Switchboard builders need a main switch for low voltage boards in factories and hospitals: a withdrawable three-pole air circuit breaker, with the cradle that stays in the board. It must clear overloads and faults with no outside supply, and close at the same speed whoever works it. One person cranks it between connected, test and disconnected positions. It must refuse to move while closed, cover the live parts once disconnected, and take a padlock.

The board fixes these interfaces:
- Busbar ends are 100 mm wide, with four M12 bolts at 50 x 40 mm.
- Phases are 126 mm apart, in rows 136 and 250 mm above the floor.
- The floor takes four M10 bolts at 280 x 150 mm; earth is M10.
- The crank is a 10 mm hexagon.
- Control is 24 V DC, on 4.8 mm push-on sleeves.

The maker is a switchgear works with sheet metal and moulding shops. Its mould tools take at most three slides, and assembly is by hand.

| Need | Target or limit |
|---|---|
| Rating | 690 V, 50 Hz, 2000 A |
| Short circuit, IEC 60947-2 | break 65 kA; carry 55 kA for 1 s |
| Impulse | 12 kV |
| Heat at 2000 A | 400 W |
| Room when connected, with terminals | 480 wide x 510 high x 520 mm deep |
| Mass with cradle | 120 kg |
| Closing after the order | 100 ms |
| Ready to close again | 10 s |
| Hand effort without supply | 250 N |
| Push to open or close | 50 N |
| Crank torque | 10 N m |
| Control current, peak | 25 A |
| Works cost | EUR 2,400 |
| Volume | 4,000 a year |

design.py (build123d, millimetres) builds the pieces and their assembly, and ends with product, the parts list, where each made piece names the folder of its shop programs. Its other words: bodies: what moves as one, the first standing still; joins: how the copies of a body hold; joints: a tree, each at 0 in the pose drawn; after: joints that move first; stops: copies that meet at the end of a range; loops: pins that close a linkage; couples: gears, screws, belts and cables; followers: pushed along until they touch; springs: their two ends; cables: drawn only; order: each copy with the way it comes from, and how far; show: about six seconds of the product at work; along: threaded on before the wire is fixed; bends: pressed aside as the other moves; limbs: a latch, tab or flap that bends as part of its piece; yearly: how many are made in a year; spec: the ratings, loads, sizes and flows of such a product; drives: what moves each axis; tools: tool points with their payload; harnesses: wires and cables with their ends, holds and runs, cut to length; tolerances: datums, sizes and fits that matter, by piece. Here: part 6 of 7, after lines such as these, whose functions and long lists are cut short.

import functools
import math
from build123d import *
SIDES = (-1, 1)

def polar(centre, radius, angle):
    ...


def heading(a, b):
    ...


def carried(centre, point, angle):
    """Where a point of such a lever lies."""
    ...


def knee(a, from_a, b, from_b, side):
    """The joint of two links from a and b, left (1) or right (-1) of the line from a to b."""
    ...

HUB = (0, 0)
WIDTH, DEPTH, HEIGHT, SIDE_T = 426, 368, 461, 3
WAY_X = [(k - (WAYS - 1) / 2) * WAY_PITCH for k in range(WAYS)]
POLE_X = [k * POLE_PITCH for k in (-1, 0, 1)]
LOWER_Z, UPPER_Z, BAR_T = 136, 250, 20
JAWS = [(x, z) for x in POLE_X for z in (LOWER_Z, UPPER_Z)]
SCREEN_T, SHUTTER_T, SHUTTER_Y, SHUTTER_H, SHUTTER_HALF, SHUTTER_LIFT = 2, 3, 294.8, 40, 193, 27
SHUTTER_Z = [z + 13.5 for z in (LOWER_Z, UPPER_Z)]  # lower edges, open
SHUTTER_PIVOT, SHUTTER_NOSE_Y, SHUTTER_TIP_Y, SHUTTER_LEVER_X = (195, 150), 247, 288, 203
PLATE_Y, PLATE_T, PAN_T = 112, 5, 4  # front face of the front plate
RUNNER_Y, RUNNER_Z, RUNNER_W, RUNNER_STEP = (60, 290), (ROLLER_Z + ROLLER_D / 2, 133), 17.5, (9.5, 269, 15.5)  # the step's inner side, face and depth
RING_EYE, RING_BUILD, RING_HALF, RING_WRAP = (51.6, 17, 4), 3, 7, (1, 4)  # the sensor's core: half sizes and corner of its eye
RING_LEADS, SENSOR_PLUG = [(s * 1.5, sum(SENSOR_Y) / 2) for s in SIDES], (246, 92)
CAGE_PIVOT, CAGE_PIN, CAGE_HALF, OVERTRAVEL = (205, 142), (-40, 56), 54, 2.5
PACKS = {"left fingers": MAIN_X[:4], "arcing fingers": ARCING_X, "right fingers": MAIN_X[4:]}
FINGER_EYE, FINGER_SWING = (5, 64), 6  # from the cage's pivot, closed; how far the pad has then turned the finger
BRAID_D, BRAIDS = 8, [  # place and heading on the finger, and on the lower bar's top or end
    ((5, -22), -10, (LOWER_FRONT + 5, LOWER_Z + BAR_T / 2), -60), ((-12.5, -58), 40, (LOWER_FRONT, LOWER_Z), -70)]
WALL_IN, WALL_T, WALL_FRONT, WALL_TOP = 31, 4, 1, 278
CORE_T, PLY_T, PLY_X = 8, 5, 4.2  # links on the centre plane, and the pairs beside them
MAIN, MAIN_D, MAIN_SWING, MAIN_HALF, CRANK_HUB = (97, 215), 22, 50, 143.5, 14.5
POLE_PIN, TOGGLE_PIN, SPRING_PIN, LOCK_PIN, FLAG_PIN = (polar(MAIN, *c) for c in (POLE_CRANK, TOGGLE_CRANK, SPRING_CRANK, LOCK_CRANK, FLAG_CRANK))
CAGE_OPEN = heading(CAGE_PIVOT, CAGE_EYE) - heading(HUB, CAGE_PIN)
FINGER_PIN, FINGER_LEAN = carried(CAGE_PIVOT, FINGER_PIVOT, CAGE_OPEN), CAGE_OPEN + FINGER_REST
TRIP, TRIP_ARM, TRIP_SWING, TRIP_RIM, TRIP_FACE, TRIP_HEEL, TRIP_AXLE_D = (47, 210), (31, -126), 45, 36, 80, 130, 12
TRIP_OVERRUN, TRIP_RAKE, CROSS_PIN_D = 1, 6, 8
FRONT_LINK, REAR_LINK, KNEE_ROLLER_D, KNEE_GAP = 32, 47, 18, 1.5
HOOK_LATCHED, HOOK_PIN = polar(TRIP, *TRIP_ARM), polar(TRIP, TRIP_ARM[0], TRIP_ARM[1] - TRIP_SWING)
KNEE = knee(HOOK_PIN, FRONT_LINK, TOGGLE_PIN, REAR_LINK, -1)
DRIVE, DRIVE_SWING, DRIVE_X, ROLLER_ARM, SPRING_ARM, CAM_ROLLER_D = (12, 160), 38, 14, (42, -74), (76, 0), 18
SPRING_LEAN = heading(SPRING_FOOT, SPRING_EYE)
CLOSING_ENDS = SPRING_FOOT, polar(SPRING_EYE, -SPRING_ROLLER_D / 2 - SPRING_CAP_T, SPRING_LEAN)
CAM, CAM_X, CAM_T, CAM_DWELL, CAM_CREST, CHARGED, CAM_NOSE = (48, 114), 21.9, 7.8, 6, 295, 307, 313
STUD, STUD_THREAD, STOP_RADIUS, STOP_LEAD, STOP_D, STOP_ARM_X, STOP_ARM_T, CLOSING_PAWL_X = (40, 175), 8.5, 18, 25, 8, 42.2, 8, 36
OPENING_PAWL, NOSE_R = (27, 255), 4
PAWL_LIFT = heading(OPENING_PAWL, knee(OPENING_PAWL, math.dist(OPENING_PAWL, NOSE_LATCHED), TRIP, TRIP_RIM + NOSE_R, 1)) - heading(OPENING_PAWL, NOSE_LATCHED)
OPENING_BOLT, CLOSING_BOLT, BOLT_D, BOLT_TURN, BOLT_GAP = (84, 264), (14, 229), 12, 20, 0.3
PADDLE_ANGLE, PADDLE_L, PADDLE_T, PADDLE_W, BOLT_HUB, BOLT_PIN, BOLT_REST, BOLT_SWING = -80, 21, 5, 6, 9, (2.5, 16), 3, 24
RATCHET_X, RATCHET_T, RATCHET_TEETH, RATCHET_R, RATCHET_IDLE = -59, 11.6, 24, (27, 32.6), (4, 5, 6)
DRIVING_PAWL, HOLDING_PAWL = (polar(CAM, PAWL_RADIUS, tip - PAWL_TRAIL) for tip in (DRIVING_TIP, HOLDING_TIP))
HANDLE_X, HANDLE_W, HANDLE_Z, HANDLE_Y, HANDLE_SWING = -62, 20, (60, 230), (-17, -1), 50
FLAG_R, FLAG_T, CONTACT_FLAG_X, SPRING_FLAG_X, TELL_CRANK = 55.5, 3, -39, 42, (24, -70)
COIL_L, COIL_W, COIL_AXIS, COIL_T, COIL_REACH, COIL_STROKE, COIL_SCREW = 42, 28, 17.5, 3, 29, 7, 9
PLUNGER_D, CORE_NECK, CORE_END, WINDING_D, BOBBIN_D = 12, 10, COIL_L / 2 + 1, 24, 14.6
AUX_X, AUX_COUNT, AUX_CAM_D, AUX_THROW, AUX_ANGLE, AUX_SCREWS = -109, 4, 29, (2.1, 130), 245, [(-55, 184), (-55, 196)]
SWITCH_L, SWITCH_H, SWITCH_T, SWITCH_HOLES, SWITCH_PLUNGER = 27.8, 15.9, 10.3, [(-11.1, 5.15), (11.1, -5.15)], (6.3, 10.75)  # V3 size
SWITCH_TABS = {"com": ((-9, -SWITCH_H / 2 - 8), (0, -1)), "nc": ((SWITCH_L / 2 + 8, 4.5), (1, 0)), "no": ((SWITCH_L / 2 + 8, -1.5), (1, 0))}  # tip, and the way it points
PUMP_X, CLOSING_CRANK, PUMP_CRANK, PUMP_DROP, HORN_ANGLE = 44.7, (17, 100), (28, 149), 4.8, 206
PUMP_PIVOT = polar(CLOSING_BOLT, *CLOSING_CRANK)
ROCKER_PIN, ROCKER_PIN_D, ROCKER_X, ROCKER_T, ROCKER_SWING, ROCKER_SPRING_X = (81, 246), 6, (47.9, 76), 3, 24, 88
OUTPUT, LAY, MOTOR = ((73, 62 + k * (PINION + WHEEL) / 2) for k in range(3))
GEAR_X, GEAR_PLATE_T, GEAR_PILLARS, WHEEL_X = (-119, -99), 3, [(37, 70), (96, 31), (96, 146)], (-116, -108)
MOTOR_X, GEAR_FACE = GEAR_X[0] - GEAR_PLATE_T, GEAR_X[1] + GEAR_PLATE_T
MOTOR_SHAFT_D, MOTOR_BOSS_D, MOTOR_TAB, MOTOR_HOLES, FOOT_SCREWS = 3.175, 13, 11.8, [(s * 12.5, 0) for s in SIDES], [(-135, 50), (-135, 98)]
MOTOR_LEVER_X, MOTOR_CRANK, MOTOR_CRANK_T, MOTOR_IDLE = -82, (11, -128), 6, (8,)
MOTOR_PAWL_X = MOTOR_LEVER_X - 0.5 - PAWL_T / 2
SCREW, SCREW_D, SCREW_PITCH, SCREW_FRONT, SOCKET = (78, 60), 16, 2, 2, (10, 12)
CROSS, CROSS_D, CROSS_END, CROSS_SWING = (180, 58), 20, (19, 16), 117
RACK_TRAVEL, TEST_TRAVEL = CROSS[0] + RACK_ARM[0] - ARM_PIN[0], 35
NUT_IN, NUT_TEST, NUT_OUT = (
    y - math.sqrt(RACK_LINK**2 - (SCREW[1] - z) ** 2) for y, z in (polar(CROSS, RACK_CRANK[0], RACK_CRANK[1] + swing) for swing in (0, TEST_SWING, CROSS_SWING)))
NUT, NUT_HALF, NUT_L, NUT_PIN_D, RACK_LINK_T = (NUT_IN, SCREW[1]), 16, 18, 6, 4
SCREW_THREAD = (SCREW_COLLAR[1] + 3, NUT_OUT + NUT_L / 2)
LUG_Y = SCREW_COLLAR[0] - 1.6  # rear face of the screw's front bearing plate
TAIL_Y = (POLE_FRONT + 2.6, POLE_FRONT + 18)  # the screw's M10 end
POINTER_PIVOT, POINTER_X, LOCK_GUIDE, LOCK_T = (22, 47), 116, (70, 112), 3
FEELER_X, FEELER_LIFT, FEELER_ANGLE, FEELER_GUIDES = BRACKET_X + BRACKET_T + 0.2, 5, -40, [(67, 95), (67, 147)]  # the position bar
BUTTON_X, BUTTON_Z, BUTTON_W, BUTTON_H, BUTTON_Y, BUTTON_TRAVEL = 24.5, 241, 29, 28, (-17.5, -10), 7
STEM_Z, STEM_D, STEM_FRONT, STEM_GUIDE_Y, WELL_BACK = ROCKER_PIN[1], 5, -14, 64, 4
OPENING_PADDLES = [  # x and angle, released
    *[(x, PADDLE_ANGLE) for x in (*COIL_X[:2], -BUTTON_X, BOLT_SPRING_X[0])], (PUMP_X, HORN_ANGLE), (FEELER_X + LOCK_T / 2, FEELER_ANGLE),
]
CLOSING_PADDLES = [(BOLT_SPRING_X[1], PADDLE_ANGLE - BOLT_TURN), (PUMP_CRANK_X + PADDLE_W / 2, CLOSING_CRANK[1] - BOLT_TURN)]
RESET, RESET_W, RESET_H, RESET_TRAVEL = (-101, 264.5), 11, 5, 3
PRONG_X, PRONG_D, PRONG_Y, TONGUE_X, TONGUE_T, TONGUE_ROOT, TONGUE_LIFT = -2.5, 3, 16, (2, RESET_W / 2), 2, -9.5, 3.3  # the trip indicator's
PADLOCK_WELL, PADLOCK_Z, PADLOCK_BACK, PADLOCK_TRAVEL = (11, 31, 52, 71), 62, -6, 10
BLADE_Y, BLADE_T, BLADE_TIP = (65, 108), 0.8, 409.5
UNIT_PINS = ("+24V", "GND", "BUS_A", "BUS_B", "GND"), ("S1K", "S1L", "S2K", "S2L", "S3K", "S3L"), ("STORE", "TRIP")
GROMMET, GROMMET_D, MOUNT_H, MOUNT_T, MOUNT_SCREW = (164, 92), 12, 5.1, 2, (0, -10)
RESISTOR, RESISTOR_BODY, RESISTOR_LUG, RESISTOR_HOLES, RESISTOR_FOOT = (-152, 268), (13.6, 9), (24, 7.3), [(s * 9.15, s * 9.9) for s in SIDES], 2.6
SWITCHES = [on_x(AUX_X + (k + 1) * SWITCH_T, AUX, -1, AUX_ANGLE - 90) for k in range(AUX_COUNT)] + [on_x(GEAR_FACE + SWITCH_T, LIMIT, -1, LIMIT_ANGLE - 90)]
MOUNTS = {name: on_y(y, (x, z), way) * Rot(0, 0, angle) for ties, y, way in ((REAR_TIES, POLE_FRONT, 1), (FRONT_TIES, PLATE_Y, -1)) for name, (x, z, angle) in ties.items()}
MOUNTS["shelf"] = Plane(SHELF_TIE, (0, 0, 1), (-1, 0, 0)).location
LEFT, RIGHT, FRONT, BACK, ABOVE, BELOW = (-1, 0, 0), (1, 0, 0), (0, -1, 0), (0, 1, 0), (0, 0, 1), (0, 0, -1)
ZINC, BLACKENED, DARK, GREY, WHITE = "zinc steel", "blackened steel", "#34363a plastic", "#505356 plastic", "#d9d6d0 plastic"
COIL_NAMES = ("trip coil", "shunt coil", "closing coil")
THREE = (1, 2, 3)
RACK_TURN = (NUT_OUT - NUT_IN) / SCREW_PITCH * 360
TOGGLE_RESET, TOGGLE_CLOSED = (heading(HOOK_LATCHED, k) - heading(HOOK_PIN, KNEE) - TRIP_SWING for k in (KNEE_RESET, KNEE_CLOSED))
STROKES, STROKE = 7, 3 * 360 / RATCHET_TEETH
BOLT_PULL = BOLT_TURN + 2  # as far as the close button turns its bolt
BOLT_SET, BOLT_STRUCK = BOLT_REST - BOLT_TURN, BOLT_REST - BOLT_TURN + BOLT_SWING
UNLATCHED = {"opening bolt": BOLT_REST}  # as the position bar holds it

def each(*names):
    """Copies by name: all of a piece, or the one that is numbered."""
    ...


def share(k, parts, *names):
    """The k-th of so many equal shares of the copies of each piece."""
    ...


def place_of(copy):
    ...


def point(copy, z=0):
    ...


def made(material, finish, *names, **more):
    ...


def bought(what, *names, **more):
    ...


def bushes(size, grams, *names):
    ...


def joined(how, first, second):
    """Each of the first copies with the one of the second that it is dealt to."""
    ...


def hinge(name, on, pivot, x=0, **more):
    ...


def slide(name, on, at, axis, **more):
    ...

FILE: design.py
def braid(fingers, x, root, leaving, weld, arriving):
    """Bare round braid of 0.07 copper strands, welded to a finger's back or tail and to the lower bar; it bows over the cage's axle."""
    start = [fingers, [x, *carried(FINGER_PIN, root, FINGER_LEAN)], [0, *polar(HUB, 1, FINGER_LEAN + leaving)]]
    return {"d": BRAID_D, "finish": "copper", "through": [start, ["breaker", [x, *weld], [0, *polar(HUB, 1, arriving)]]]}


def staged(seconds, trip, toggle, **more):
    return {"move": {"trip lever": trip, "toggle": toggle, **{name.replace("_", " "): value for name, value in more.items()}}, "seconds": seconds}


def motored(k):
    """The k-th turn of the motor's crank, which pushes on its slow stroke: the ratchet overshoots, and falls back on its holding pawl."""
    tooth = k * 360 / RATCHET_TEETH
    return [staged(0.1, 0, 0, motor_crank=165 - 360 * k, cam_shaft=tooth + 5.5), staged(0.15, 0, 0, motor_crank=-360 * k, cam_shaft=tooth)]


def pumped(k):
    """The k-th stroke of the handle and its return. As the drive lever sinks, the toggle folds and the trip lever comes back to its latch."""
    reset = TRIP_SWING * (k - 1) / (STROKES - 1)
    hook = polar(TRIP, TRIP_ARM[0], TRIP_ARM[1] - TRIP_SWING + reset)
    fold = heading(hook, knee(hook, FRONT_LINK, TOGGLE_PIN, REAR_LINK, -1)) - heading(HOOK_PIN, KNEE) - reset
    return [staged(0.2, reset, fold, handle=STROKE, cam_shaft=min(k * STROKE, CHARGED)), staged(0.15, reset, fold, handle=0)]


def led(name, *path):
    return {"put": each(name), "path": list(path)}


def put(way, *names, **more):
    return {"put": each(*names), **({"from": way, "travel": HEIGHT} if way else {}), **more}


def in_turn(way, *names):
    return [put(way, copy) for copy in each(*names)]


def fit(*names, way=ABOVE, **more):
    """Screws, pins and bushes, each along its own axis."""
    ways = {}
    for copy in each(*names):
        place = place_of(copy)
        ways.setdefault(tuple(round(v, 6) + 0.0 for v in (place * Pos(way)).position - place.position), []).append(copy)
    return [put(direction, *copies, **more) for direction, copies in ways.items()]


def clip(*names):
    return fit(*names, way=LEFT)


def from_sides(*names):
    return [put(way, *share(k, 2, name)) for name in names for k, way in ((1, LEFT), (2, RIGHT))]


def group(name, first, *steps):
    return {"group": name, "steps": [put(None, first), *steps]}


def pole_steps(k):
    def own(*names):
        return share(k, 3, *names)

    fingers = own("Main finger", "Arcing finger")
    return [
        *[group(copy, copy, put(BACK, tip)) for copy, tip in zip(fingers, own("Main tip", "Arcing tip"))],
        group(f"fixed contact {k}", *own("Upper bar"), put(FRONT, *own("Fixed pad")), put(ABOVE, *own("Rear arc runner"))),
        group(f"moving contact {k}", *own("Contact cage"), *fit(*own("Pressure spring")),
              *[put([0, *polar(HUB, 1, CAGE_OPEN)], f"@{copy}") for copy in fingers], put(LEFT, *own("Cage axle", "Finger pin")), *clip(*own("Finger clip")),
              put(FRONT, *own("Pole link")), *fit(f"Link pin-{k}", way=BELOW), *clip(f"Link clip-{k}")),
        group(f"sensor {k}", *own("Sensor core"), put(None, *own("Sensor winding"), in_place="wound"), put(None, *own("Current sensor"), in_place="poured"),
              put(FRONT, *own("Lower bar"))),
        group(f"chute {k}", *own("Chute body"), put(ABOVE, *own("Front arc runner")), put(ABOVE, *own("Splitter")), put(ABOVE, *own("Chute baffle"))),
        group(f"pole {k}", *own("Right shell"), *in_turn(LEFT, f"@fixed contact {k}", f"@sensor {k}", f"@moving contact {k}", *own("Left shell")), *fit(*own("Shell screw")),
              put(ABOVE, f"@chute {k}"), put(ABOVE, *own("Chute lid")), *fit(*own("Lid screw"))),
    ]


def jaw_steps(k):
    rows = [step for row, way in ((2 * k - 1, ABOVE), (2 * k, BELOW)) for name in ("Jaw comb", "Jaw finger", "Jaw spring", "Comb screw") for step in [put(way, *share(row, 12, name))]]
    return group(f"jaw {k}", f"Rear terminal-{k}", *rows)


def side_steps(k, rail, inward):
    return group(f"side {k}", f"Side plate-{k}", put(inward, f"Lever stud-{k}", f"Shutter anchor-{k}"), *fit(*share(k, 2, "Rail stud", "Roller pin")),
                 put(inward, *share(k, 2, "Rail roller")), put(inward, rail), put(inward, f"Shutter lever-{k}"), *clip(f"Lever clip-{k}"))


def coil_steps(k):
    return [
        group(f"winding {k}", f"Coil bobbin-{k}", put(None, f"Coil winding-{k}", in_place="wound")),
        group(f"plunger {k}", f"Coil plunger-{k}", put(BACK, f"Push rod-{k}")),
        group(f"coil {k}", f"Coil yoke-{k}", put(LEFT, f"@winding {k}"),
              *in_turn(FRONT, f"Coil core-{k}", f"Plunger spring-{k}", *["@indicator"] * (k == 1), f"@plunger {k}"), *clip(f"Rod clip-{k}")),
    ]


def paddled(way, *numbers):
    return [step for k in numbers for step in (put(way, f"Paddle-{k}"), *fit(f"Paddle pin-{k}", travel=BOLT_PIN[1] + 2))]


MECHANISM_ORDER = [
    group("toggle", "Trip axle-1", put(RIGHT, "Trip lever"), put(LEFT, "Long peg-3"), put(RIGHT, "Hook pin"), put(LEFT, "Front link-1"), put(RIGHT, "Knee pin"), put(RIGHT, "Rear link"),
          put(RIGHT, "Front link-2"), *fit("Knee roller"), *clip("Roller clip")),
    group("spring pack", "Spring base", *fit("Spring guide"), *fit("Inner closing spring", "Outer closing spring"), *fit("Spring cap", way=BELOW)),
    *[group(f"roller {k}", f"Cam roller-{k}", *fit(f"Bearing cup-{k}", f"Bearing needles-{k}")) for k in (1, 2)],
    group("drive", "Drive lever-1", put(RIGHT, "Drive shaft", "Follower pin", "Cap pin"), *in_turn(RIGHT, "Spring roller", "Lever buffer", "Drive lever-2", "@roller 2"),
          put(LEFT, "@roller 1"), *clip("Follower clip")),
    group("opening latch", "Pawl axle", *in_turn(RIGHT, "Opening pawl", "Long peg-4")),
    group("opening bolt", "Opening bolt", *paddled(RIGHT, 3, 4)),
    group("closing bolt", "Closing bolt", *paddled(RIGHT, 7)),
    group("right wall", "Right wall", *fit("Cam bush-2", "Closing stud", "Short peg-1", "Short peg-2", "Long peg-5", "Stem guide-2", *each("Rest peg")[2:]), *fit("Stud nut")),
    group("handle", "Handle lever", put(RIGHT, "Handle bush", "Driving pawl"), *fit("Pawl pin-1", "Spring pin-2", "Short peg-3"), put(RIGHT, "Latch spring-4")),
    group("motor lever", "Motor lever", put(LEFT, "Motor pawl"), *fit("Pawl pin-3", "Short peg-4"), put(LEFT, "Latch spring-6")),
    group("stop", "Stop arm", put(LEFT, "Stop pin")),
    group("anti-pump", "Closing crank", *in_turn(LEFT, "Anti-pump catch", "Pawl pin-2")),
    group("rocker", "Rocker pin", *from_sides("Rocker link")),
    group("indicator", "Reset button", put(BACK, "Indicator spring")),
    *[step for k in THREE for step in coil_steps(k)],
    group("left coils", "Left shelf", put(ABOVE, "@coil 1"), put(ABOVE, "@coil 2"), *fit(*each("Coil screw")[:4]),
          *in_turn(LEFT, each("Tie mount")[-1], each("Mount screw")[-1])),
    group("mechanism", "Left wall", *fit("Holding stud", "Handle stop", "Cam bush-1", "Handle stud", "Flag stud", "Long peg-2", "Stem guide-1", *each("Rest peg")[:2]),
          put(RIGHT, "Pillar", "Buffer pin-1", "Buffer pin-3"), *fit("Pillar screw-1"), put(RIGHT, "@opening bolt"), led("@opening latch", (WALL_T + 0.5, 0, 0), (0, -10, 0), (WIDTH, 0, 0)),
          *in_turn(RIGHT, "Buffer", "Cam-1", "Cam shaft", "@drive", "@spring pack", "Cam-2"), led("@toggle", (CORE_T + 0.5, 0, 0), (0, 0, 4), (WIDTH, 0, 0)),
          *in_turn(RIGHT, "Buffer pin-2", "Bolt spring", "@closing bolt", "Latch spring-1", "@right wall"),
          *fit("Pillar screw-2", "Base screw"), *clip(*each("Bolt clip")[:4]), led("Closing pawl", (13, 0, 0), (0, 0, -12), (0, -DEPTH, 0)),
          put(LEFT, "Long peg-1"), led("Reset spring-1", (6, 0, 0), (0, 0, 6), (0, -DEPTH, 0)),
          *in_turn(RIGHT, "Latch spring-2", "@stop", "Telltale crank", "Flag pin-2", "Spring flag"),
          *in_turn(LEFT, "Contact flag", "Ratchet wheel-2", "Ratchet wheel-1", "Holding pawl", "Latch spring-3"),
          *clip("Holding clip", "Stud clip"), put(LEFT, "@handle"), *clip("Cam shaft clip-1", "Cam shaft clip-2"),
          *in_turn(LEFT, "Handle spring", "@motor lever", "Motor ratchet", "Limit cam"), *clip("Cam shaft clip-3", "Cam shaft clip-4"), *paddled(LEFT, 2, 1), *paddled(RIGHT, 5),
          put(LEFT, "@left coils"), put(RIGHT, "Right shelf"), *fit("Shelf screw"), led("@anti-pump", (10, 0, 0), (0, 0, 14), (WIDTH, 0, 0)),
          *fit("Paddle pin-8", way=BELOW), put(ABOVE, "@coil 3"), *fit(*each("Coil screw")[4:]),
          put(RIGHT, "@rocker", turn={"at": [0, *OPENING_BOLT], "axis": RIGHT, "angle": BOLT_TURN}), *clip("Bolt clip-5"), *paddled(RIGHT, 6),
          led("Latch spring-5", (5, 0, 0), (0, 0, HEIGHT)), put(RIGHT, "Latch spring-7")),
    group("lay shaft", "Lay shaft", put(LEFT, "Gear wheel-1")),
    group("output shaft", "Output shaft", put(LEFT, "Gear wheel-2")),
    group("gear plate", "Gear plate", *fit("Gear bush-3", "Gear bush-4"), put(RIGHT, "Auxiliary switch-5", "Switch plunger-5"), *fit("Limit switch screw")),
    group("motor operator", "Motor plate", *fit("Gear bush-1", "Gear bush-2"), put(LEFT, "Motor case", "Motor shaft"), *fit("Motor screw"),
          *in_turn(RIGHT, "Motor pinion", "@lay shaft", "@output shaft", "Gear pillar", "@gear plate"), *fit("Gear screw"),
          *in_turn(RIGHT, "Motor crank", "Crank pin")),
]
BREAKER_ORDER = [
    *[step for k in THREE for step in pole_steps(k)],
    *MECHANISM_ORDER,
    group("main shaft", "Main shaft", *from_sides("Centre crank"), *in_turn(LEFT, "Flag crank", "Auxiliary cam", "Pole crank-2", "Pole crank-1"),
          *in_turn(RIGHT, "Catch crank", "Spring crank", "Pole crank-3", "Pole crank-4"), put(RIGHT, "Spring pin-1", travel=12),
          *from_sides("Main bush", "Bearing block")),
    group("switches", "Switch bracket", *[put(LEFT, f"Auxiliary switch-{k}", f"Switch plunger-{k}") for k in range(AUX_COUNT, 0, -1)], *fit("Switch screw")),
    group("screw", "Racking screw", put(BACK, "Racking nut"), put(BACK, "Thrust sleeve"), *from_sides("Racking link")),
    group("bracket", "Racking bracket", put(LEFT, "Bearing plate"), *fit("Front screw bush", "Spring anchor", "Interlock stud")),
    group("cross shaft", "Cross shaft", *in_turn(RIGHT, "Racking crank")),
    group("left cheek", "Left cheek", *fit("Keeper-1")),
    group("cheek", "Cheek", *fit("Keeper-2")),
    group("board", "Unit board", put(FRONT, "Display")),
    group("rating plug", "Rating plug", put(BACK, "Rating resistor")),
    group("trip unit", "Unit face", *in_turn(BACK, "Keypad", "@board", "Unit case"), *fit("Unit screw"), put(FRONT, "@rating plug"), put(BACK, "Unit bracket"), *fit("Case screw")),
    group("contact box", "Contact box", put(ABOVE, "Contact blade")),
    group("cover", "Cover", put(FRONT, "Button stem", "Padlock slide"), put(FRONT, "Button spring"), put(FRONT, "Open button", "Close button"),
          put(LEFT, "Stem clip", travel=10), put(BACK, "Socket shutter"), put(ABOVE, "Padlock pin", travel=12), put(BACK, "Latch spring-8"), *fit("Post washer"),
          *fit("Post screw"), put(FRONT, "Left shield", "Shield"), *fit("Cover screw", "Ear screw"), put(FRONT, "Window"), *fit("Window screw")),
    group("breaker", "Front plate", *fit("Rear screw bush", "Grommet", *each("Tie mount")[:-1]), put(FRONT, "Resistor housing", "Holding resistor"),
          *fit(*each("Mount screw")[:-1], "Resistor screw"), put(FRONT, "@screw"), *in_turn(BACK, "Thrust washer", "Screw washer", "Screw nut"),
          *[put(BACK, f"@pole {k}") for k in THREE], *fit("Pole screw"), put(RIGHT, "Tie rod"), put(BELOW, "@cross shaft"), put(RIGHT, "Racking pin"),
          put(BELOW, "Pan"), *fit("Pan screw"), put(LEFT, "@left cheek"), put(RIGHT, "@cheek"), *fit("Cheek screw", "Tie rod screw", "Cross bush", "Runner pin"),
          *from_sides("Racking arm", "Arm pin"), put(LEFT, "Left runner"), put(RIGHT, "Runner"), *fit("Runner screw"),
          led("@bracket", (0, -36, 0), (15, 0, 0), (0, -DEPTH, 0)), *fit("Bracket screw"), put(RIGHT, "Position flag", travel=30), *fit("Pointer pin"),
          put(FRONT, "@main shaft"), *fit("Block screw"), put(RIGHT, "Link pin-4", "Link pin-5", travel=24), led("Link pin-6", (-24, 0, 0), (0, 0, -15), (0, -DEPTH, 0)),
          *clip("Link clip-4", "Link clip-5", "Link clip-6"), put(FRONT, "@switches"), *fit("Switch bracket screw"),
          led("Interlock bar", (-8, 0, 0), (0, -DEPTH, 0)), led("Interlock pin-1", (-12, 0, 0), (0, -DEPTH, 0)), *clip("Interlock clip"),
          led("Position bar", (0, 0, FEELER_LIFT + 1), (0, -DEPTH, 0)), *fit("Interlock pin-2", "Interlock pin-3"), put(FRONT, "@mechanism"),
          *[step for name in ("Wall washer", "Wall screw") for step in (
              *fit(*[f"{name}-{k}" for k in (1, 3, 4, 6)]), *[led(f"{name}-{k}", (0, -12, 0), (aside, 0, 0), (0, -DEPTH, 0)) for k, aside in ((2, -3.5), (5, 9))])],
          led("@motor operator", (-13, 0, 0), (0, -DEPTH, 0)), *fit("Foot screw"),
          led("Link pin-7", (58, 0, 0), (0, -DEPTH, 0)), put(BELOW, "Link clip-7", travel=10),
          led("Flag pin-1", (-12, 0, 0), (0, -30, 0), (0, 0, -10), (-WIDTH, 0, 0)), put(BELOW, "Opening spring", travel=20),
          put(FRONT, "Handle grip"), put(LEFT, "Grip pin"),
          put(ABOVE, "@contact box"), *fit("Box screw"), put(FRONT, "@trip unit"), *fit("Unit bracket screw"),
          put(FRONT, "@cover"), *fit("Shield screw"), put(BELOW, "Racking catch")),
]
CRADLE_ORDER = [
    *[jaw_steps(k + 1) for k in range(len(JAWS))],
    group("rear wall", "Rear wall", *[put(FRONT, f"@jaw {k + 1}") for k in range(len(JAWS))], *fit("Jaw screw"), put(FRONT, "Jaw screen"),
          put(FRONT, "Left shutter bar", "Shutter bar"), *fit("Shutter guide"), *fit("Guide screw"), put(FRONT, "Shutter"), *fit("Shutter screw")),
    group("terminals", "Terminal strip", put(BACK, "Sliding contact"), put(BACK, "Terminal carrier"), *fit("Strip screw")),
    group("vent", "Vent roof", put(BELOW, "Gas baffle"), *fit("Baffle screw")),
    side_steps(1, "Left rail", RIGHT),
    side_steps(2, "Rail", LEFT),
    put(None, "Floor"), put(BELOW, "Leaf stud"), put(ABOVE, "Earth leaf"), *fit("Leaf nut", "Earth bolt"), *in_turn(BACK, "Earth nut-1", "Earth washer", "Earth nut-2"),
    put(LEFT, "@side 1"), *in_turn(RIGHT, "@rear wall", "@terminals", "@side 2"),
    *in_turn(ABOVE, "Front roof", "@vent"), *fit("Floor bolt-2", "Floor bolt-4", "Rear wall screw", "Roof screw"),
    put(RIGHT, "Floor nut-2", travel=20), put(LEFT, "Floor nut-4", travel=20), put(FRONT, "Shutter spring"),
]
MARRIAGE = [  # the catches ride in on the arms' pins, and are screwed fast where these set them
    put(FRONT, "@breaker"), *fit("Catch screw", "Floor bolt-1", "Floor bolt-3"), put(RIGHT, "Floor nut-1", travel=20), put(LEFT, "Floor nut-3", travel=20),
]


def tied(**bundles):
    """Ties on the mounts; each bundle's diameter."""
    return {name: {"tie": f"Tie mount-{list(MOUNTS).index(name) + 1}", "at": list((MOUNTS[name] * Pos(0, 0, MOUNT_H + d / 2)).position), "along": list(Plane(MOUNTS[name]).x_dir)}
            for name, d in bundles.items()}


def coil_leads(k):
    x, y, z = point(f"Coil winding-{k}", 10)
    return {"on": f"Coil winding-{k}", "by": "lead", "at": [x, y, z + WINDING_D / 2], "out": ABOVE, "row": BACK, "pitch": 3}


def sensor_plug(k, out, mate):
    return {"on": f"Right shell-{k}", "by": "JST SM 2", "at": [POLE_X[k - 1], *SENSOR_PLUG], "out": out, "row": RIGHT, "mates": mate}


def sensor_lead(k):
    """It is laid in the open pole; its plug sits between the shells."""
    root = [POLE_X[k - 1], RING_LEADS[0][1], LOWER_Z - RING_EYE[1] - RING_BUILD - RING_WRAP[1]]
    return {
        "name": f"Sensor lead {k}", "after": f"@sensor {k}",
        "ends": {"ring": {"on": f"Sensor winding-{k}", "by": "lead", "at": root, "out": BELOW, "row": RIGHT, "pitch": math.dist(*RING_LEADS)},
                 "plug": {**sensor_plug(k, BACK, f"Sensors.sensor{k}"), "fitted_in_place": True}},
        "runs": [["ring", 36, "plug"]],
        "wires": [[net, f"ring.{n}", f"plug.{n}", f"0.34 mm2 silicone {colour}", 0.5] for n, (net, colour) in enumerate(SENSOR_WIRES[2 * k - 2 : 2 * k], 1)],
    }


def switch_tab(k, pin):
    frame, (tip, out) = Plane(SWITCHES[k - 1]), SWITCH_TABS[pin]
    return {"on": f"Auxiliary switch-{k}", "by": "spade 4.8", "at": list(frame.from_local_coords((*tip, SWITCH_T / 2))), "out": list(frame.x_dir * out[0] + frame.y_dir * out[1]), "row": RIGHT}


CONTROL_WIRES = [  # net, from, to, colour, amps without end; x: a way of the contact box
    ("MOTOR+", "x11.1", "com5.1", "red", 1.3), ("MOTOR_ON", "nc5.1", "motor+.1", "orange", 1.3), ("MOTOR-", "x12.1", "motor-.1", "blue", 1.3), ("CHARGED", "x13.1", "no5.1", "white", 1),
    ("SHUNT+", "x14.1", "com1.1", "red", 1.5), ("SHUNT_ON", "no1.1", "shunt.1", "orange", 1.5), ("SHUNT-", "x15.1", "shunt.2", "blue", 1.5),
    ("CLOSE+", "x16.1", "hold1.1", "red", 1.5), ("CLOSE+", "hold1.1", "com2.1", "red", 1.5), ("CLOSE_ON", "nc2.1", "hold2.1", "orange", 1.5),
    ("CLOSE_ON", "hold2.1", "close.1", "orange", 1.5), ("CLOSE-", "x17.1", "close.2", "blue", 1.5),
    *[(f"AUX{k - 2}_{pin.upper()}", f"x{9 + 3 * k + n}.1", f"{pin}{k}.1", colour, 5) for k in (3, 4) for n, (pin, colour) in enumerate(zip(SWITCH_TABS, ("black", "grey", "brown")))],
]
UNIT_WIRES = [(net, f"x{6 + n}.1", f"unit.{n + 1}", colour, 0.1) for n, (net, colour) in enumerate(zip(UNIT_PINS[0], ("red", "blue", "white", "violet", "black")))]
SENSOR_WIRES = list(zip(UNIT_PINS[1], ("brown", "white", "black", "white", "grey", "white")))
TAILS = {"com1": 65, "no1": 38, "com2": 62, "nc2": 42, "com3": 65, "nc3": 48, "no3": 42, "com4": 66, "nc4": 55, "no4": 50, "com5": 65}  # to the switches
DROPS = {"t4": range(6, 11), "t3": range(11, 15), "t2": range(15, 19), "t1": range(19, 24)}  # the other ways are spare
HARNESSES = [
    *[sensor_lead(k) for k in THREE],
    {
        "name": "Sensors", "after": "@pole 3",
        "ends": {
            "unit": {"board": "Unit board-1", "ref": "J2", "fitted_in_place": True},
            **{f"sensor{k}": sensor_plug(k, FRONT, f"Sensor lead {k}.plug") for k in THREE},
        },
        "holds": tied(r1=3.2, r2=4, r3=4.8, s1=4.8, s2=4.8, s3=4.8, s4=4.8),
        "runs": [
            *[{"via": [f"sensor{k}", 126, [x - 4, 145, SENSOR_PLUG[1]], f"r{k}"], "cover": "twisted"} for k, x in zip(THREE, POLE_X)],
            {"via": ["r1", 127, "r2", 113, "r3", 85, [GROMMET[0], PLATE_Y + PLATE_T / 2, GROMMET[1]], "s1", 121, "s2", 75, "s3", 113, "s4", 150, [-45, 70, 335], "unit"], "cover": "twisted"},
        ],
        "wires": [[net, f"sensor{n // 2 + 1}.{n % 2 + 1}", f"unit.{n + 1}", f"0.34 mm2 {colour}", 0.5] for n, (net, colour) in enumerate(SENSOR_WIRES)],
    },
    {
        "name": "Trip coil", "after": "Opening spring-1",
        "ends": {"unit": {"board": "Unit board-1", "ref": "J3"}, "coil": coil_leads(1)},
        "runs": [{"via": ["coil", 145, [-70, 65, 288], [-30, 65, 300], "unit"], "cover": "twisted"}],
        "wires": [[net, f"unit.{n}", f"coil.{n}", f"0.75 mm2 {colour}", 0.6] for n, net, colour in zip((1, 2), UNIT_PINS[2], ("red", "blue"))],
    },
    {
        "name": "Control", "after": "Opening spring-1",
        "ends": {
            "unit": {"board": "Unit board-1", "ref": "J1"}, "shunt": coil_leads(2), "close": coil_leads(3),
            **{f"x{way}": {"on": f"Contact blade-{way}", "by": "spade 4.8", "at": [WAY_X[way - 1], BLADE_Y[0] + BLADE_T / 2, BLADE_TIP], "out": BELOW, "row": RIGHT}
               for ways in DROPS.values() for way in ways},
            **{tab: switch_tab(int(tab[-1]), tab[:-1]) for tab in (*TAILS, "nc5", "no5")},
            **{f"motor{pole}": {"on": "Motor case-1", "by": "solder", "at": [MOTOR_X - 54, MOTOR[0] + s * MOTOR_TAB, MOTOR[1] + 1.8], "out": ABOVE} for pole, s in zip("+-", SIDES)},
            **{f"hold{k}": {"on": "Holding resistor-1", "by": "solder", "at": [RESISTOR[0] + s * (RESISTOR_LUG[0] - 1), PLATE_Y - RESISTOR_LUG[1] - 1, RESISTOR[1]], "out": FRONT}
               for k, s in zip((1, 2), SIDES)},
        },
        "holds": {
            **tied(t1=7.4, t2=9, t3=10.1, t4=11, t5=10.1, shelf=10.1),
            "fan": {"at": [-104, 46, 186], "along": RIGHT},
        },
        "runs": [
            *[[f"x{way}", 130 + 4 * n, [WAY_X[way - 1], 68, 335], tie] for tie, ways in DROPS.items() for n, way in enumerate(ways)],
            {"via": ["t1", 28.3, "t2", 28.3, "t3", 65, "t4", 58, "t5", 113, "shelf", 46, "fan"], "cover": "ties"},
            {"via": ["t4", 145, [-90, 70, 315], "unit"], "cover": "twisted"},
            ["close", 145, [72, 90, 340], "t1"], ["shunt", 90, [-72, 80, 288], "t5"], ["t5", 90, "hold1"], ["t5", 50, "hold2"], ["shelf", 115, "motor+"], ["shelf", 120, "motor-"],
            *[["fan", length, tab] for tab, length in TAILS.items()],
            ["shelf", 91, [-108, 68, 175], "nc5"], ["shelf", 82, [-108, 63, 182], "no5"],
        ],
        "wires": [[*ends, f"{size} mm2 {colour}", amps] for size, wires in ((0.75, CONTROL_WIRES), (0.34, UNIT_WIRES)) for *ends, colour, amps in wires],
    },
]

product = {
    "name": "Withdrawable air circuit breaker",
    "yearly": 4000,
    "pieces": {
        **made("mild steel S235", ZINC, "Floor", "Side plate", "Left rail", "Rail", "Left shutter bar", "Shutter bar", "Shutter lever", "Front plate", "Pan",
               "Left runner", "Runner", "Splitter", "Front arc runner", "Left wall", "Right wall", "Telltale crank", "Racking bracket", "Bearing plate", "Interlock bar",
               "Position bar", "Auxiliary cam", "Spring base", "Rocker link", "Motor plate", "Gear plate", "Limit cam"),
        **made("steel DC01", "yellow zinc steel", "Left cheek", "Cheek"),
        **made("steel DC01", ZINC, "Front roof", "Vent roof", "Terminal carrier", "Switch bracket", "Left shelf", "Right shelf", "Coil yoke",
               "Padlock slide", "Socket shutter", "Unit bracket"),
        **made("structural steel S355", ZINC, "Main shaft", "Centre crank", "Pole crank", "Spring crank", "Flag crank", "Catch crank", "Handle lever", "Stop arm",
               "Cross shaft", "Racking crank", "Racking arm", "Racking link", "Racking catch", "Motor crank", "Holding stud", "Handle stop"),
        **made("free-cutting steel 11SMnPb30", ZINC, "Rail roller", "Roller pin", "Shutter anchor", "Tie rod", "Spring pin", "Spring anchor", "Pillar", "Handle stud",
               "Flag stud", "Coil plunger", "Thrust sleeve", "Pointer pin", "Interlock pin", "Interlock stud", "Button stem", "Stem guide", "Spring guide"),
        **made("cold-heading steel C10C", ZINC, "Rail stud", "Lever stud", "Shutter guide", "Keeper"),
        **made("mild steel S235", ZINC, "Coil core", set=True),
        **made("alloy steel 42CrMo4", BLACKENED, "Trip axle", "Pawl axle", "Buffer pin", "Drive shaft", "Cam shaft", "Pawl pin",
               "Racking pin", "Rocker pin", "Lay shaft", "Output shaft", "Gear wheel"),
        **made("alloy steel 42CrMo4", BLACKENED, "Closing stud", threads=[{"male": True, "d": 8, "pitch": 1.25, "from": [0, 0, -WALL_T - STUD_THREAD], "to": [0, 0, -WALL_T]}]),
        **made("brass C360", "brass", "Motor pinion"),
        **made("case-hardening steel 16MnCr5", BLACKENED, "Trip lever", "Front link", "Rear link", "Knee roller", "Cam roller", "Drive lever", "Cam", "Ratchet wheel",
               "Driving pawl", "Holding pawl", "Closing pawl", "Opening pawl", "Spring roller", "Link pin", "Hook pin", "Knee pin", "Follower pin", "Cap pin", "Stop pin",
               "Arm pin", "Spring cap", "Opening bolt", "Closing bolt", "Anti-pump catch", "Motor lever", "Motor ratchet"),
        **made("case-hardening steel 16MnCr5", BLACKENED, "Motor pawl", folder="holding_pawl"),
        **made("sintered steel", BLACKENED, "Bearing block", "Paddle", "Closing crank"),
        **made("steel C45", BLACKENED, "Racking screw", threads=[
            {"male": True, "d": SCREW_D, "pitch": SCREW_PITCH, "from": [0, 0, SCREW_THREAD[0]], "to": [0, 0, SCREW_THREAD[1]]},
            {"male": True, "d": 10, "pitch": 1.5, "from": [0, 0, TAIL_Y[0] + 2.5], "to": [0, 0, TAIL_Y[1]]}]),
        **made("bronze CuSn12", "bronze", "Thrust washer"),
        **made("bronze CuSn12", "bronze", "Racking nut", threads=[{"male": False, "d": SCREW_D, "pitch": SCREW_PITCH, "from": [-NUT_L / 2, 0, 0], "to": [NUT_L / 2, 0, 0]}]),
        **made("stainless steel 303", "stainless steel", "Cage axle", "Finger pin", "Push rod"),
        **made("spring steel", "steel", "Shutter spring", "Pressure spring", "Opening spring", "Outer closing spring", "Inner closing spring", "Handle spring",
               "Plunger spring", "Button spring", "Reset spring", "Bolt spring", "Latch spring", "Indicator spring"),
        **made("stainless spring steel 301", "stainless steel", "Jaw spring", flexible=True),
        **made("phosphor bronze", "bronze", "Earth leaf", flexible=True),
        **made("phosphor bronze", "silver", "Sliding contact", flexible=True),
        **made("brass C260", "silver", "Contact blade"),
        **made("sintered bronze", "bronze", "Jaw comb"),
        **made("copper ETP", "silver", "Rear terminal", "Jaw finger", "Upper bar", "Lower bar", "Main finger", "Arcing finger"),
        **made("copper ETP", "copper", "Rear arc runner"),
        **made("copper winding", "copper", "Coil winding", "Sensor winding"),
        **made("grain-oriented electrical steel", "steel", "Sensor core"),
        **made("silver contact AgNi", "silver", "Fixed pad", "Main tip"),
        **made("tungsten-copper contact", "steel", "Arcing tip"),
        **made("BMC", WHITE, "Right shell", "Left shell", "Chute lid", "Chute baffle"),
        **made("BMC", "#8c9094 plastic", "Rear wall", "Gas baffle", "Contact cage", "Chute body"),
        **made("GPO-3 laminate", "#a8322a plastic", "Jaw screen", "Shutter"),
        **made("G10 laminate", "#9aa66a plastic", "Pole link"),
        **made("cast epoxy", "black plastic", "Current sensor"),
        **made("rubber PU", "black rubber", "Buffer", "Lever buffer"),
        **made("PA6-GF30 V0", "#222326 plastic", "Terminal strip", "Coil bobbin", "Reset button"),
        **made("PA6-GF30", GREY, "Handle grip"),
        **made("PC-ABS V0", GREY, "Cover", "Unit face", "Unit case"),
        **made("PC-ABS V0", DARK, "Left shield", "Shield", "Contact box"),
        **made("PC-ABS V0", "white plastic", "Contact flag", "Spring flag", "Position flag"),
        **made("PC-ABS V0", "#5a6078 plastic", "Rating plug"),
        **made("PC-ABS V0", "#c0302c plastic", "Open button", folder="button"),
        **made("PC-ABS V0", "#23804c plastic", "Close button", folder="button"),
        **made("PC", "clear", "Window"),
        **made("silicone", "#5b86b8 rubber", "Keypad"),
        **made("FR4", "green plastic", "Unit board"),
        **bought("graphic LCD 128 x 64 with backlight, 85 x 38.5, 3.3 V 0.2 W", "Display", material="glass", finish="#70747a plastic", grams=35),
        **bought("metal film resistor 0207, 20 kohm 0.1 %, 0.6 W", "Rating resistor", material="ceramic", finish="#4a78b0 paint", grams=0.2),
        **bought("wirewound resistor HS25, 68 ohm 25 W", "Resistor housing", material="aluminium", finish="#c9a24a paint", grams=10),
        **bought("wirewound resistor HS25, 68 ohm 25 W", "Holding resistor", material="ceramic", finish="black plastic", grams=4),
        **bought("cable tie anchor 19 x 9.5, for an M4 screw", "Tie mount", material="PA66", finish="white plastic", grams=0.5),
        **bought("snap-in grommet for a 12 hole in 5 sheet, bore 9.6", "Grommet", material="PA66", finish="black plastic", grams=0.4),
        **bought("snap-action microswitch V3, plunger, 16 A 250 V, tabs 4.8", "Auxiliary switch", material="pbt", finish="black plastic", grams=6.1),
        **bought("snap-action microswitch V3, plunger, 16 A 250 V, tabs 4.8", "Switch plunger", material="pbt", finish="red plastic", grams=0.1),
        **bushes("20 x 23 x 11.5, flange 30", 12, "Main bush", "Cross bush"),
        **bushes("16 x 18 x 12, flange 24", 6.5, "Cam bush", "Front screw bush"),
        **bushes("12 x 14 x 7, flange 20", 3.5, "Rear screw bush"),
        **bushes("8 x 10 x 5.5, flange 15", 2, "Gear bush"),
        **bought("drawn cup needle bearing HK0808, 8 x 12 x 8", "Bearing cup", material="case-hardened sheet steel", finish="bright steel", grams=1.49),
        **bought("drawn cup needle bearing HK0808, 8 x 12 x 8", "Bearing needles", material="bearing steel 100Cr6 needles in a steel cage", finish="bright steel", grams=1.22),
        **bought("composite bush 12 x 14 x 6", "Handle bush", material="mild steel strip with sintered bronze and PTFE lining", finish="tin-plated steel", grams=1.8),
        **bought("small brushed DC motor 540, 24 V, 9000 rpm", "Motor case", material="steel", finish=ZINC, grams=158.4,
                 threads=[{"male": False, "d": 3, "pitch": 0.5, "from": [*hole, 0], "to": [*hole, -3]} for hole in MOTOR_HOLES]),
        **bought("small brushed DC motor 540, 24 V, 9000 rpm", "Motor shaft", material="steel", finish="steel", grams=1),

        **bought("hexagon standoff M4 x 20, female both ends", "Gear pillar", material="steel", finish=ZINC, grams=5,
                 threads=[{"male": False, "d": 4, "pitch": 0.7, "from": [0, 0, 0], "to": [0, 0, GEAR_X[1] - GEAR_X[0]]}]),
        **bought("slotted spring pin ISO 8752 2.5 x 16, heavy duty, 4.38 kN", "Paddle pin", material="spring steel", finish=BLACKENED, grams=0.4, flexible=True),
        **bought("slotted spring pin ISO 8752 3 x 10, heavy duty, 6.32 kN", "Padlock pin", material="spring steel", finish=BLACKENED, grams=0.3, flexible=True),
        **bought("slotted spring pin ISO 8752 4 x 18, heavy duty, 11.24 kN", "Grip pin", material="spring steel", finish=BLACKENED, grams=1.1, flexible=True),
        **bought("grooved pin with neck DIN 1469 C 4 x 10", "Short peg", material="steel", finish=ZINC, grams=0.9),
        **bought("grooved pin with neck DIN 1469 C 4 x 20", "Long peg", material="steel", finish=ZINC, grams=1.9),
        **bought("DIN6799 3.2", "Rod clip"),
        **bought("DIN6799 4", "Holding clip", "Stem clip", "Interlock clip"),
        **bought("DIN6799 6", "Lever clip", "Link clip", "Stud clip", "Follower clip"),
        **bought("DIN6799 8", "Roller clip", "Finger clip"),
        **bought("DIN6799 9", "Cam shaft clip", "Bolt clip"),
        # Machine screws and plain nuts go in with medium threadlocker; the earth bolt has a lock nut instead.
        **bought("ISO10642 M4x8", "Cheek screw"),
        **bought("ISO2338 4x10", "Flag pin", "Rest peg"),
        **bought("ISO2338 6x12", "Crank pin", "Runner pin"),
        **bought("ISO4017 M10x35", "Earth bolt"),
        **bought("ISO4032 M4", "Leaf nut"),
        **bought("ISO4032 M5", "Floor nut"),
        **bought("ISO4032 M8", "Stud nut"),
        **bought("ISO4032 M10", "Earth nut"),
        **bought("ISO4762 M3x45", "Switch screw"),
        **bought("ISO4762 M5x10", "Wall screw"),
        **bought("ISO4762 M5x14", "Runner screw"),
        **bought("ISO4762 M5x16", "Block screw"),
        **bought("ISO7040 M10", "Screw nut"),
        **bought("ISO7045 M3x14", "Limit switch screw"),
        **bought("ISO7045 M3x5", "Coil screw"),
        **bought("ISO7045 M3x6", "Motor screw", "Resistor screw", "Shutter screw"),
        **bought("ISO7045 M4x10", "Gear screw", "Pan screw"),
        **bought("ISO7045 M4x12", "Jaw screw"),
        **bought("ISO7045 M4x20", "Comb screw"),
        **bought("ISO7045 M4x6", "Shelf screw", "Unit bracket screw", "Mount screw"),
        **bought("ISO7045 M4x8", "Box screw", "Switch bracket screw"),
        **bought("ISO7045 M4x8", "Shield screw", finish=BLACKENED),
        **bought("ISO7045 M5x12", "Floor bolt", "Catch screw", "Pillar screw"),
        **bought("ISO7045 M5x8", "Bracket screw", "Foot screw"),
        **bought("ISO7045 M6x12", "Tie rod screw", "Base screw"),
        **bought("ISO7089 M3", "Post washer"),
        **bought("ISO7089 M5", "Wall washer"),
        **bought("ISO7089 M10", "Screw washer", "Earth washer"),
        **bought("STUD M4x8", "Leaf stud"),
        **bought("TAPPING 2.9x6.5", "Post screw"),
        **bought("TAPPING 2.9x9.5", "Strip screw", "Unit screw"),
        **bought("TAPPING 3.5x9.5", "Ear screw"),
        **bought("TAPPING 3.5x13", "Baffle screw", "Lid screw", "Case screw"),
        **bought("TAPPING 3.5x13", "Window screw", "Cover screw", finish=BLACKENED),
        **bought("TAPPING 4.2x19", "Shell screw"),
        **bought("TAPPING 4.2x9.5", "Roof screw"),
        **bought("TAPPING 4.8x16", "Rear wall screw", "Pole screw", "Guide screw"),
    },
    "bodies": {
        "cradle": [],
        "breaker": each(
            "Front plate", "Pan", "Pan screw", "Left cheek", "Cheek", "Cheek screw", "Tie rod", "Tie rod screw", "Left runner", "Runner", "Runner pin", "Runner screw",
            "Right shell", "Left shell", "Shell screw", "Pole screw", "Upper bar", "Lower bar", "Fixed pad", "Rear arc runner", "Current sensor", "Cage axle",
            "Chute body", "Splitter", "Front arc runner", "Chute baffle", "Chute lid", "Lid screw", "Bearing block", "Main bush", "Block screw", "Spring anchor",
            "Opening spring", "Switch bracket", "Switch bracket screw", "Auxiliary switch", "Switch screw", "Left wall", "Right wall", "Wall screw", "Pillar",
            "Pillar screw", "Buffer pin", "Buffer", "Cam bush", "Holding stud", "Holding clip", "Handle stud", "Handle spring", "Closing stud", "Flag stud", "Stud clip",
            "Left shelf", "Right shelf", "Shelf screw", "Coil yoke", "Coil bobbin", "Coil winding", "Coil core", "Plunger spring", "Coil screw", "Front screw bush",
            "Rear screw bush", "Cross bush", "Racking bracket", "Bearing plate", "Bracket screw", "Pointer pin", "Interlock stud", "Unit bracket", "Unit bracket screw",
            "Spring base", "Base screw", "Spring guide", "Sensor core", "Sensor winding", "Reset spring-1", "Interlock pin-2", "Interlock pin-3",
            *[f"Latch spring-{k}" for k in (1, 2, 3, 5, 7, 8)], "Short peg-1", "Short peg-2", *[f"Long peg-{k}" for k in (1, 2, 5)], "Rest peg", "Stem guide",
            "Motor plate", "Foot screw", "Gear plate", "Gear pillar", "Gear screw", "Gear bush", "Motor case", "Motor screw", "Limit switch screw", "Unit case", "Case screw",
            "Unit board", "Display", "Keypad", "Unit face", "Unit screw", "Rating plug", "Rating resistor", "Contact box", "Contact blade", "Box screw", "Cover", "Window", "Window screw",
            "Left shield", "Shield", "Shield screw", "Cover screw", "Button spring", "Post washer", "Post screw", "Tie mount", "Mount screw", "Grommet",
            "Resistor housing", "Holding resistor", "Resistor screw", "Keeper", "Wall washer", "Handle stop", "Stud nut", "Interlock clip", "Ear screw"),
        "racking screw": each("Racking screw", "Thrust sleeve", "Thrust washer", "Screw washer", "Screw nut"),
        "racking nut": each("Racking nut"),
        "racking links": each("Racking link", "Racking pin"),
        "cross shaft": each("Cross shaft", "Racking crank", "Racking arm", "Arm pin"),
        "position flag": each("Position flag"),
        "position bar": each("Position bar"),
        "left shutter lever": ["Shutter lever-1"],
        "right shutter lever": ["Shutter lever-2"],
        "shutters": each("Shutter", "Left shutter bar", "Shutter bar", "Shutter screw"),
        "handle": each("Handle lever", "Handle bush", "Handle grip", "Grip pin", "Pawl pin-1", "Spring pin-2", "Short peg-3", "Latch spring-4"),
        "driving pawl": each("Driving pawl"),
        "holding pawl": each("Holding pawl"),
        "cam shaft": each("Cam shaft", "Cam", "Ratchet wheel", "Stop arm", "Stop pin", "Cam shaft clip", "Motor ratchet", "Limit cam"),
        "motor crank": each("Output shaft", "Gear wheel-2", "Motor crank", "Crank pin"),
        "motor lever": each("Motor lever", "Pawl pin-3", "Short peg-4", "Latch spring-6"),
        "lay shaft": each("Lay shaft", "Gear wheel-1"),
        "motor": each("Motor shaft", "Motor pinion"),
        "motor pawl": each("Motor pawl"),
        "drive lever": each("Drive shaft", "Drive lever", "Follower pin", "Cam roller", "Bearing cup", "Bearing needles", "Follower clip", "Lever buffer", "Cap pin",
                            "Spring roller", "Telltale crank", "Flag pin-2"),
        "spring cap": each("Spring cap", "Outer closing spring", "Inner closing spring"),
        "trip lever": each("Trip lever", "Trip axle", "Long peg-3"),
        "toggle": each("Front link", "Hook pin", "Knee pin", "Knee roller", "Roller clip"),
        "rear link": each("Rear link"),
        "main shaft": each("Main shaft", "Centre crank", "Pole crank", "Spring crank", "Flag crank", "Flag pin-1", "Auxiliary cam", "Spring pin-1", "Interlock pin-1",
                           "Catch crank", *each("Link pin")[3:], *each("Link clip")[3:]),
        "opening pawl": each("Opening pawl", "Pawl axle", "Long peg-4", "Bolt spring"),
        "opening bolt": each("Opening bolt", "Bolt clip-1", "Bolt clip-2", "Bolt clip-5", *each("Paddle")[:6], *each("Paddle pin")[:6]),
        "closing pawl": each("Closing pawl"),
        "closing bolt": each("Closing bolt", "Bolt clip-3", "Bolt clip-4", "Paddle-7", "Closing crank", "Pawl pin-2", *each("Paddle pin")[6:]),
        "anti-pump catch": each("Anti-pump catch"),
        "rocker": each("Rocker link", "Rocker pin"),
        "contact flag": each("Contact flag"),
        "spring flag": each("Spring flag"),
        "interlock": each("Interlock bar"),
        **{f"pole link {k}": [f"Pole link-{k}"] for k in THREE},
        **{f"cage {k}": [*share(k, 3, "Contact cage", "Pressure spring", "Finger pin", "Finger clip"), f"Link pin-{k}", f"Link clip-{k}"] for k in THREE},
        **{f"left fingers {k}": share(2 * k - 1, 6, "Main finger", "Main tip") for k in THREE},
        **{f"right fingers {k}": share(2 * k, 6, "Main finger", "Main tip") for k in THREE},
        **{f"arcing fingers {k}": share(k, 3, "Arcing finger", "Arcing tip") for k in THREE},
        **{name: [f"Coil plunger-{k}", f"Push rod-{k}", f"Rod clip-{k}"] for k, name in zip(THREE, COIL_NAMES)},
        **{f"switch {k + 1}": [f"Switch plunger-{k + 1}"] for k in range(len(SWITCHES))},
        "open button": each("Open button", "Button stem-1", "Stem clip-1"),
        "close button": each("Close button", "Button stem-2", "Stem clip-2"),
        "reset button": each("Reset button", "Indicator spring"),
        "padlock slide": each("Padlock slide", "Padlock pin"),
        "socket shutter": each("Socket shutter"),
    },
    "joins": [
        *[join for pin in ("Roller pin", "Rail stud") for plates in ("Side plate", ("Left rail", "Rail")) for join in joined("press", pin, plates)],
        *joined("press", "Shutter anchor", "Side plate"),
        *joined("press", "Leaf stud", "Floor"),  # self-clinching studs, drawn without their flush heads
        *joined("weld", "Lever stud", "Side plate"),
        *joined("snap", "Sliding contact", "Terminal strip"),
        *joined("snap", "Contact blade", "Contact box"),
        *joined("snap", "Grommet", "Front plate"),
        *joined("solder", "Fixed pad", "Upper bar"),  # silver brazed by torch, like the runners and tips
        *joined("solder", "Rear arc runner", "Upper bar"),
        *joined("solder", "Main tip", "Main finger"),
        *joined("solder", "Arcing tip", "Arcing finger"),
        *joined("weld", ("Centre crank", "Pole crank", "Spring crank", "Flag crank", "Catch crank", "Auxiliary cam"), "Main shaft"),
        *joined("weld", "Racking crank", "Cross shaft"),
        *joined("weld", "Bearing plate", "Racking bracket"),
        *joined("weld", ("Holding stud", "Handle stop"), "Left wall"),
        *joined("weld", "Keeper", ("Left cheek", "Cheek")),
        *joined("press", "Flag pin", ("Flag crank", "Telltale crank")),
        *joined("press", ("Spring pin-1", "Interlock pin-1"), "Spring crank"),
        *joined("press", "Main bush", "Bearing block"),
        *[join for piece in ("Cross bush", "Runner pin") for join in joined("press", piece, ("Left cheek", "Cheek"))],
        *joined("press", ("Cam bush-1", "Handle stud", "Flag stud", "Stem guide-1", *each("Rest peg")[:2]), "Left wall"),
        *joined("press", ("Cam bush-2", "Closing stud", "Stem guide-2", *each("Rest peg")[2:]), "Right wall"),
        *joined("press", "Trip axle", "Trip lever"),
        *joined("press", "Spring guide", "Spring base"),
        *joined("press", "Pawl axle", "Opening pawl"),
        *[join for pin in ("Hook pin", "Knee pin") for join in joined("press", "Front link", pin)],
        *[join for pin in ("Drive shaft", "Follower pin", "Cap pin") for join in joined("press", "Drive lever", pin)],
        *joined("press", "Telltale crank", "Drive shaft"),
        *joined("press", "Bearing cup", "Cam roller"),
        *joined("press", "Stop pin", "Stop arm"),
        *joined("press", ("Handle bush", "Grip pin", "Pawl pin-1", "Spring pin-2"), "Handle lever"),
        *joined("press", "Grip pin", "Handle grip"),
        *joined("press", "Short peg", ("Right wall", "Right wall", "Handle lever", "Motor lever")),
        *joined("press", "Long peg", ("Left wall", "Left wall", "Trip lever", "Opening pawl", "Right wall")),
        *joined("press", "Paddle pin", ("Paddle", "Closing crank")),
        *joined("press", "Paddle pin", ["Opening bolt"] * len(OPENING_PADDLES) + ["Closing bolt"] * len(CLOSING_PADDLES)),
        *joined("press", ("Pawl pin-2", "Pawl pin-3", "Crank pin"), ("Closing crank", "Motor lever", "Motor crank")),
        *joined("press", "Rocker link", "Rocker pin"),
        *joined("press", "Gear bush", ("Motor plate", "Gear plate")),
        *joined("press", ("Motor pinion", "Gear wheel", "Motor crank"), ("Motor shaft", "Lay shaft", "Output shaft", "Output shaft")),
        *joined("glue", "Sensor winding", "Sensor core"),  # wound on and impregnated, like the coils
        *joined("overmould", "Current sensor", "Sensor winding"),
        *joined("glue", "Holding resistor", "Resistor housing"),  # potted by its maker
        *joined("stake", "Coil core", "Coil yoke"),
        *joined("press", "Push rod", "Coil plunger"),
        *joined("glue", "Coil winding", "Coil bobbin"),
        *joined("press", "Front screw bush", "Bearing plate"),
        *joined("press", "Rear screw bush", "Front plate"),
        *joined("press", "Racking link", "Racking pin"),
        *joined("press", "Racking arm", "Cross shaft"),
        *joined("press", "Arm pin", "Racking arm"),
        *joined("press", ("Spring anchor", "Interlock stud", "Pointer pin", "Interlock pin-2", "Interlock pin-3"), "Racking bracket"),
        *joined("solder", "Display", "Unit board"),
        *joined("press", "Rating plug", "Unit face"),
        *joined("glue", "Rating resistor", "Rating plug"),
        *joined("press", "Button stem", ("Open button", "Close button")),
        *joined("press", "Padlock pin", "Padlock slide"),
    ],
    "joints": [
        slide("breaker", "cradle", [0, CROSS[0], RUNNER_Z[0]], FRONT, range=[0, RACK_TRAVEL], after=UNLATCHED),
        {"name": "racking screw", "type": "hinge", "on": "breaker", "moves": "racking screw", "at": [SCREW[0], LUG_Y, SCREW[1]], "axis": FRONT, "range": [0, RACK_TURN],
         "after": UNLATCHED},
        slide("racking nut", "breaker", [SCREW[0], *NUT], BACK, range=[0, NUT_OUT - NUT_IN]),
        hinge("racking links", "racking nut", NUT, SCREW[0]),
        hinge("cross shaft", "breaker", CROSS),
        hinge("position flag", "breaker", POINTER_PIVOT, POINTER_X),
        slide("position bar", "breaker", [FEELER_X, *FEELER_GUIDES[0]], ABOVE, range=[0, FEELER_LIFT + 0.3]),
        hinge("left shutter lever", "cradle", SHUTTER_PIVOT, -SHUTTER_LEVER_X, range=[-19, 0]),
        hinge("right shutter lever", "cradle", SHUTTER_PIVOT, SHUTTER_LEVER_X, range=[-19, 0]),
        slide("shutters", "cradle", [0, SHUTTER_Y, SHUTTER_Z[0]], BELOW, range=[0, SHUTTER_LIFT]),
        hinge("cam shaft", "breaker", CAM, after={"closing bolt": -BOLT_PULL}),
        hinge("motor crank", "breaker", OUTPUT, GEAR_X[1]),
        hinge("lay shaft", "breaker", LAY, GEAR_X[1]),
        hinge("motor", "breaker", MOTOR, MOTOR_X),
        hinge("motor lever", "breaker", CAM, MOTOR_LEVER_X),
        hinge("motor pawl", "motor lever", HOLDING_PAWL, MOTOR_PAWL_X, range=[-14, 0]),
        hinge("handle", "breaker", CAM, HANDLE_X, range=[0, HANDLE_SWING]),
        hinge("driving pawl", "handle", DRIVING_PAWL, RATCHET_X, range=[-14, 0]),
        hinge("holding pawl", "breaker", HOLDING_PAWL, RATCHET_X + RATCHET_T, range=[-14, 0]),
        hinge("drive lever", "breaker", DRIVE, range=[-DRIVE_SWING - 1, 0]),  # for a moment it runs on past 0, into its buffer
        slide("spring cap", "breaker", [0, *CLOSING_ENDS[1]], [0, *polar(HUB, -1, SPRING_LEAN)], range=[0, 52]),  # it is also free to turn
        hinge("trip lever", "breaker", TRIP, range=[0, TRIP_SWING + TRIP_OVERRUN], after={"cam shaft": CHARGED, "main shaft": 0}),
        hinge("toggle", "trip lever", HOOK_PIN, range=[TOGGLE_RESET, TOGGLE_CLOSED], after={"cam shaft": CHARGED, "trip lever": TRIP_SWING}),
        hinge("rear link", "toggle", KNEE),
        hinge("main shaft", "breaker", MAIN),
        hinge("opening pawl", "breaker", OPENING_PAWL, range=[-PAWL_LIFT, 0]),
        hinge("opening bolt", "breaker", OPENING_BOLT, range=[BOLT_SET, BOLT_STRUCK], after={"cam shaft": CHARGED, "trip lever": TRIP_SWING, "toggle": TOGGLE_RESET}),
        hinge("closing pawl", "breaker", STUD, CLOSING_PAWL_X, range=[-22, 0]),
        hinge("closing bolt", "breaker", CLOSING_BOLT, range=[-BOLT_SWING, 0]),
        hinge("rocker", "breaker", OPENING_BOLT, ROCKER_X[0], range=[0, ROCKER_SWING]),
        hinge("anti-pump catch", "closing bolt", PUMP_PIVOT, PUMP_X, range=[-3, BOLT_SWING + PUMP_DROP + 1]),
        hinge("contact flag", "breaker", STUD, CONTACT_FLAG_X),
        hinge("spring flag", "breaker", STUD, SPRING_FLAG_X, range=[-17, 0]),
        hinge("interlock", "main shaft", LOCK_PIN, SCREW[0]),
        *[hinge(f"pole link {k}", "main shaft", POLE_PIN, x) for k, x in zip(THREE, POLE_X)],
        *[hinge(f"cage {k}", "breaker", CAGE_PIVOT, x) for k, x in zip(THREE, POLE_X)],
        *[hinge(f"{pack} {k}", f"cage {k}", FINGER_PIN, x + PACKS[pack][0], range=[0, FINGER_SWING + 2]) for k, x in zip(THREE, POLE_X) for pack in PACKS],
        slide("trip coil", "breaker", point("Coil plunger-1"), BACK, range=[0, COIL_STROKE], after={"opening bolt": BOLT_STRUCK, "reset tongue": TONGUE_LIFT}),
        slide("shunt coil", "breaker", point("Coil plunger-2"), BACK, range=[0, COIL_STROKE], after={"opening bolt": BOLT_STRUCK}),
        slide("closing coil", "breaker", point("Coil plunger-3"), BACK, range=[0, COIL_STROKE]),
        *[slide(f"switch {k + 1}", "breaker", list((place * Pos(*SWITCH_PLUNGER, SWITCH_T / 2)).position), list(-Plane(place).y_dir), range=[0, 2.2])
          for k, place in enumerate(SWITCHES)],
        slide("open button", "breaker", [-BUTTON_X, 0, STEM_Z], BACK, range=[0, BUTTON_TRAVEL], after={"opening bolt": BOLT_STRUCK}),
        slide("close button", "breaker", [BUTTON_X, 0, STEM_Z], BACK, range=[0, BUTTON_TRAVEL]),
        slide("reset button", "breaker", point("Reset button-1"), FRONT, range=[-0.5, RESET_TRAVEL], after={"reset tongue": TONGUE_LIFT}),
        slide("padlock slide", "breaker", point("Padlock slide-1"), FRONT, range=[0, PADLOCK_TRAVEL]),
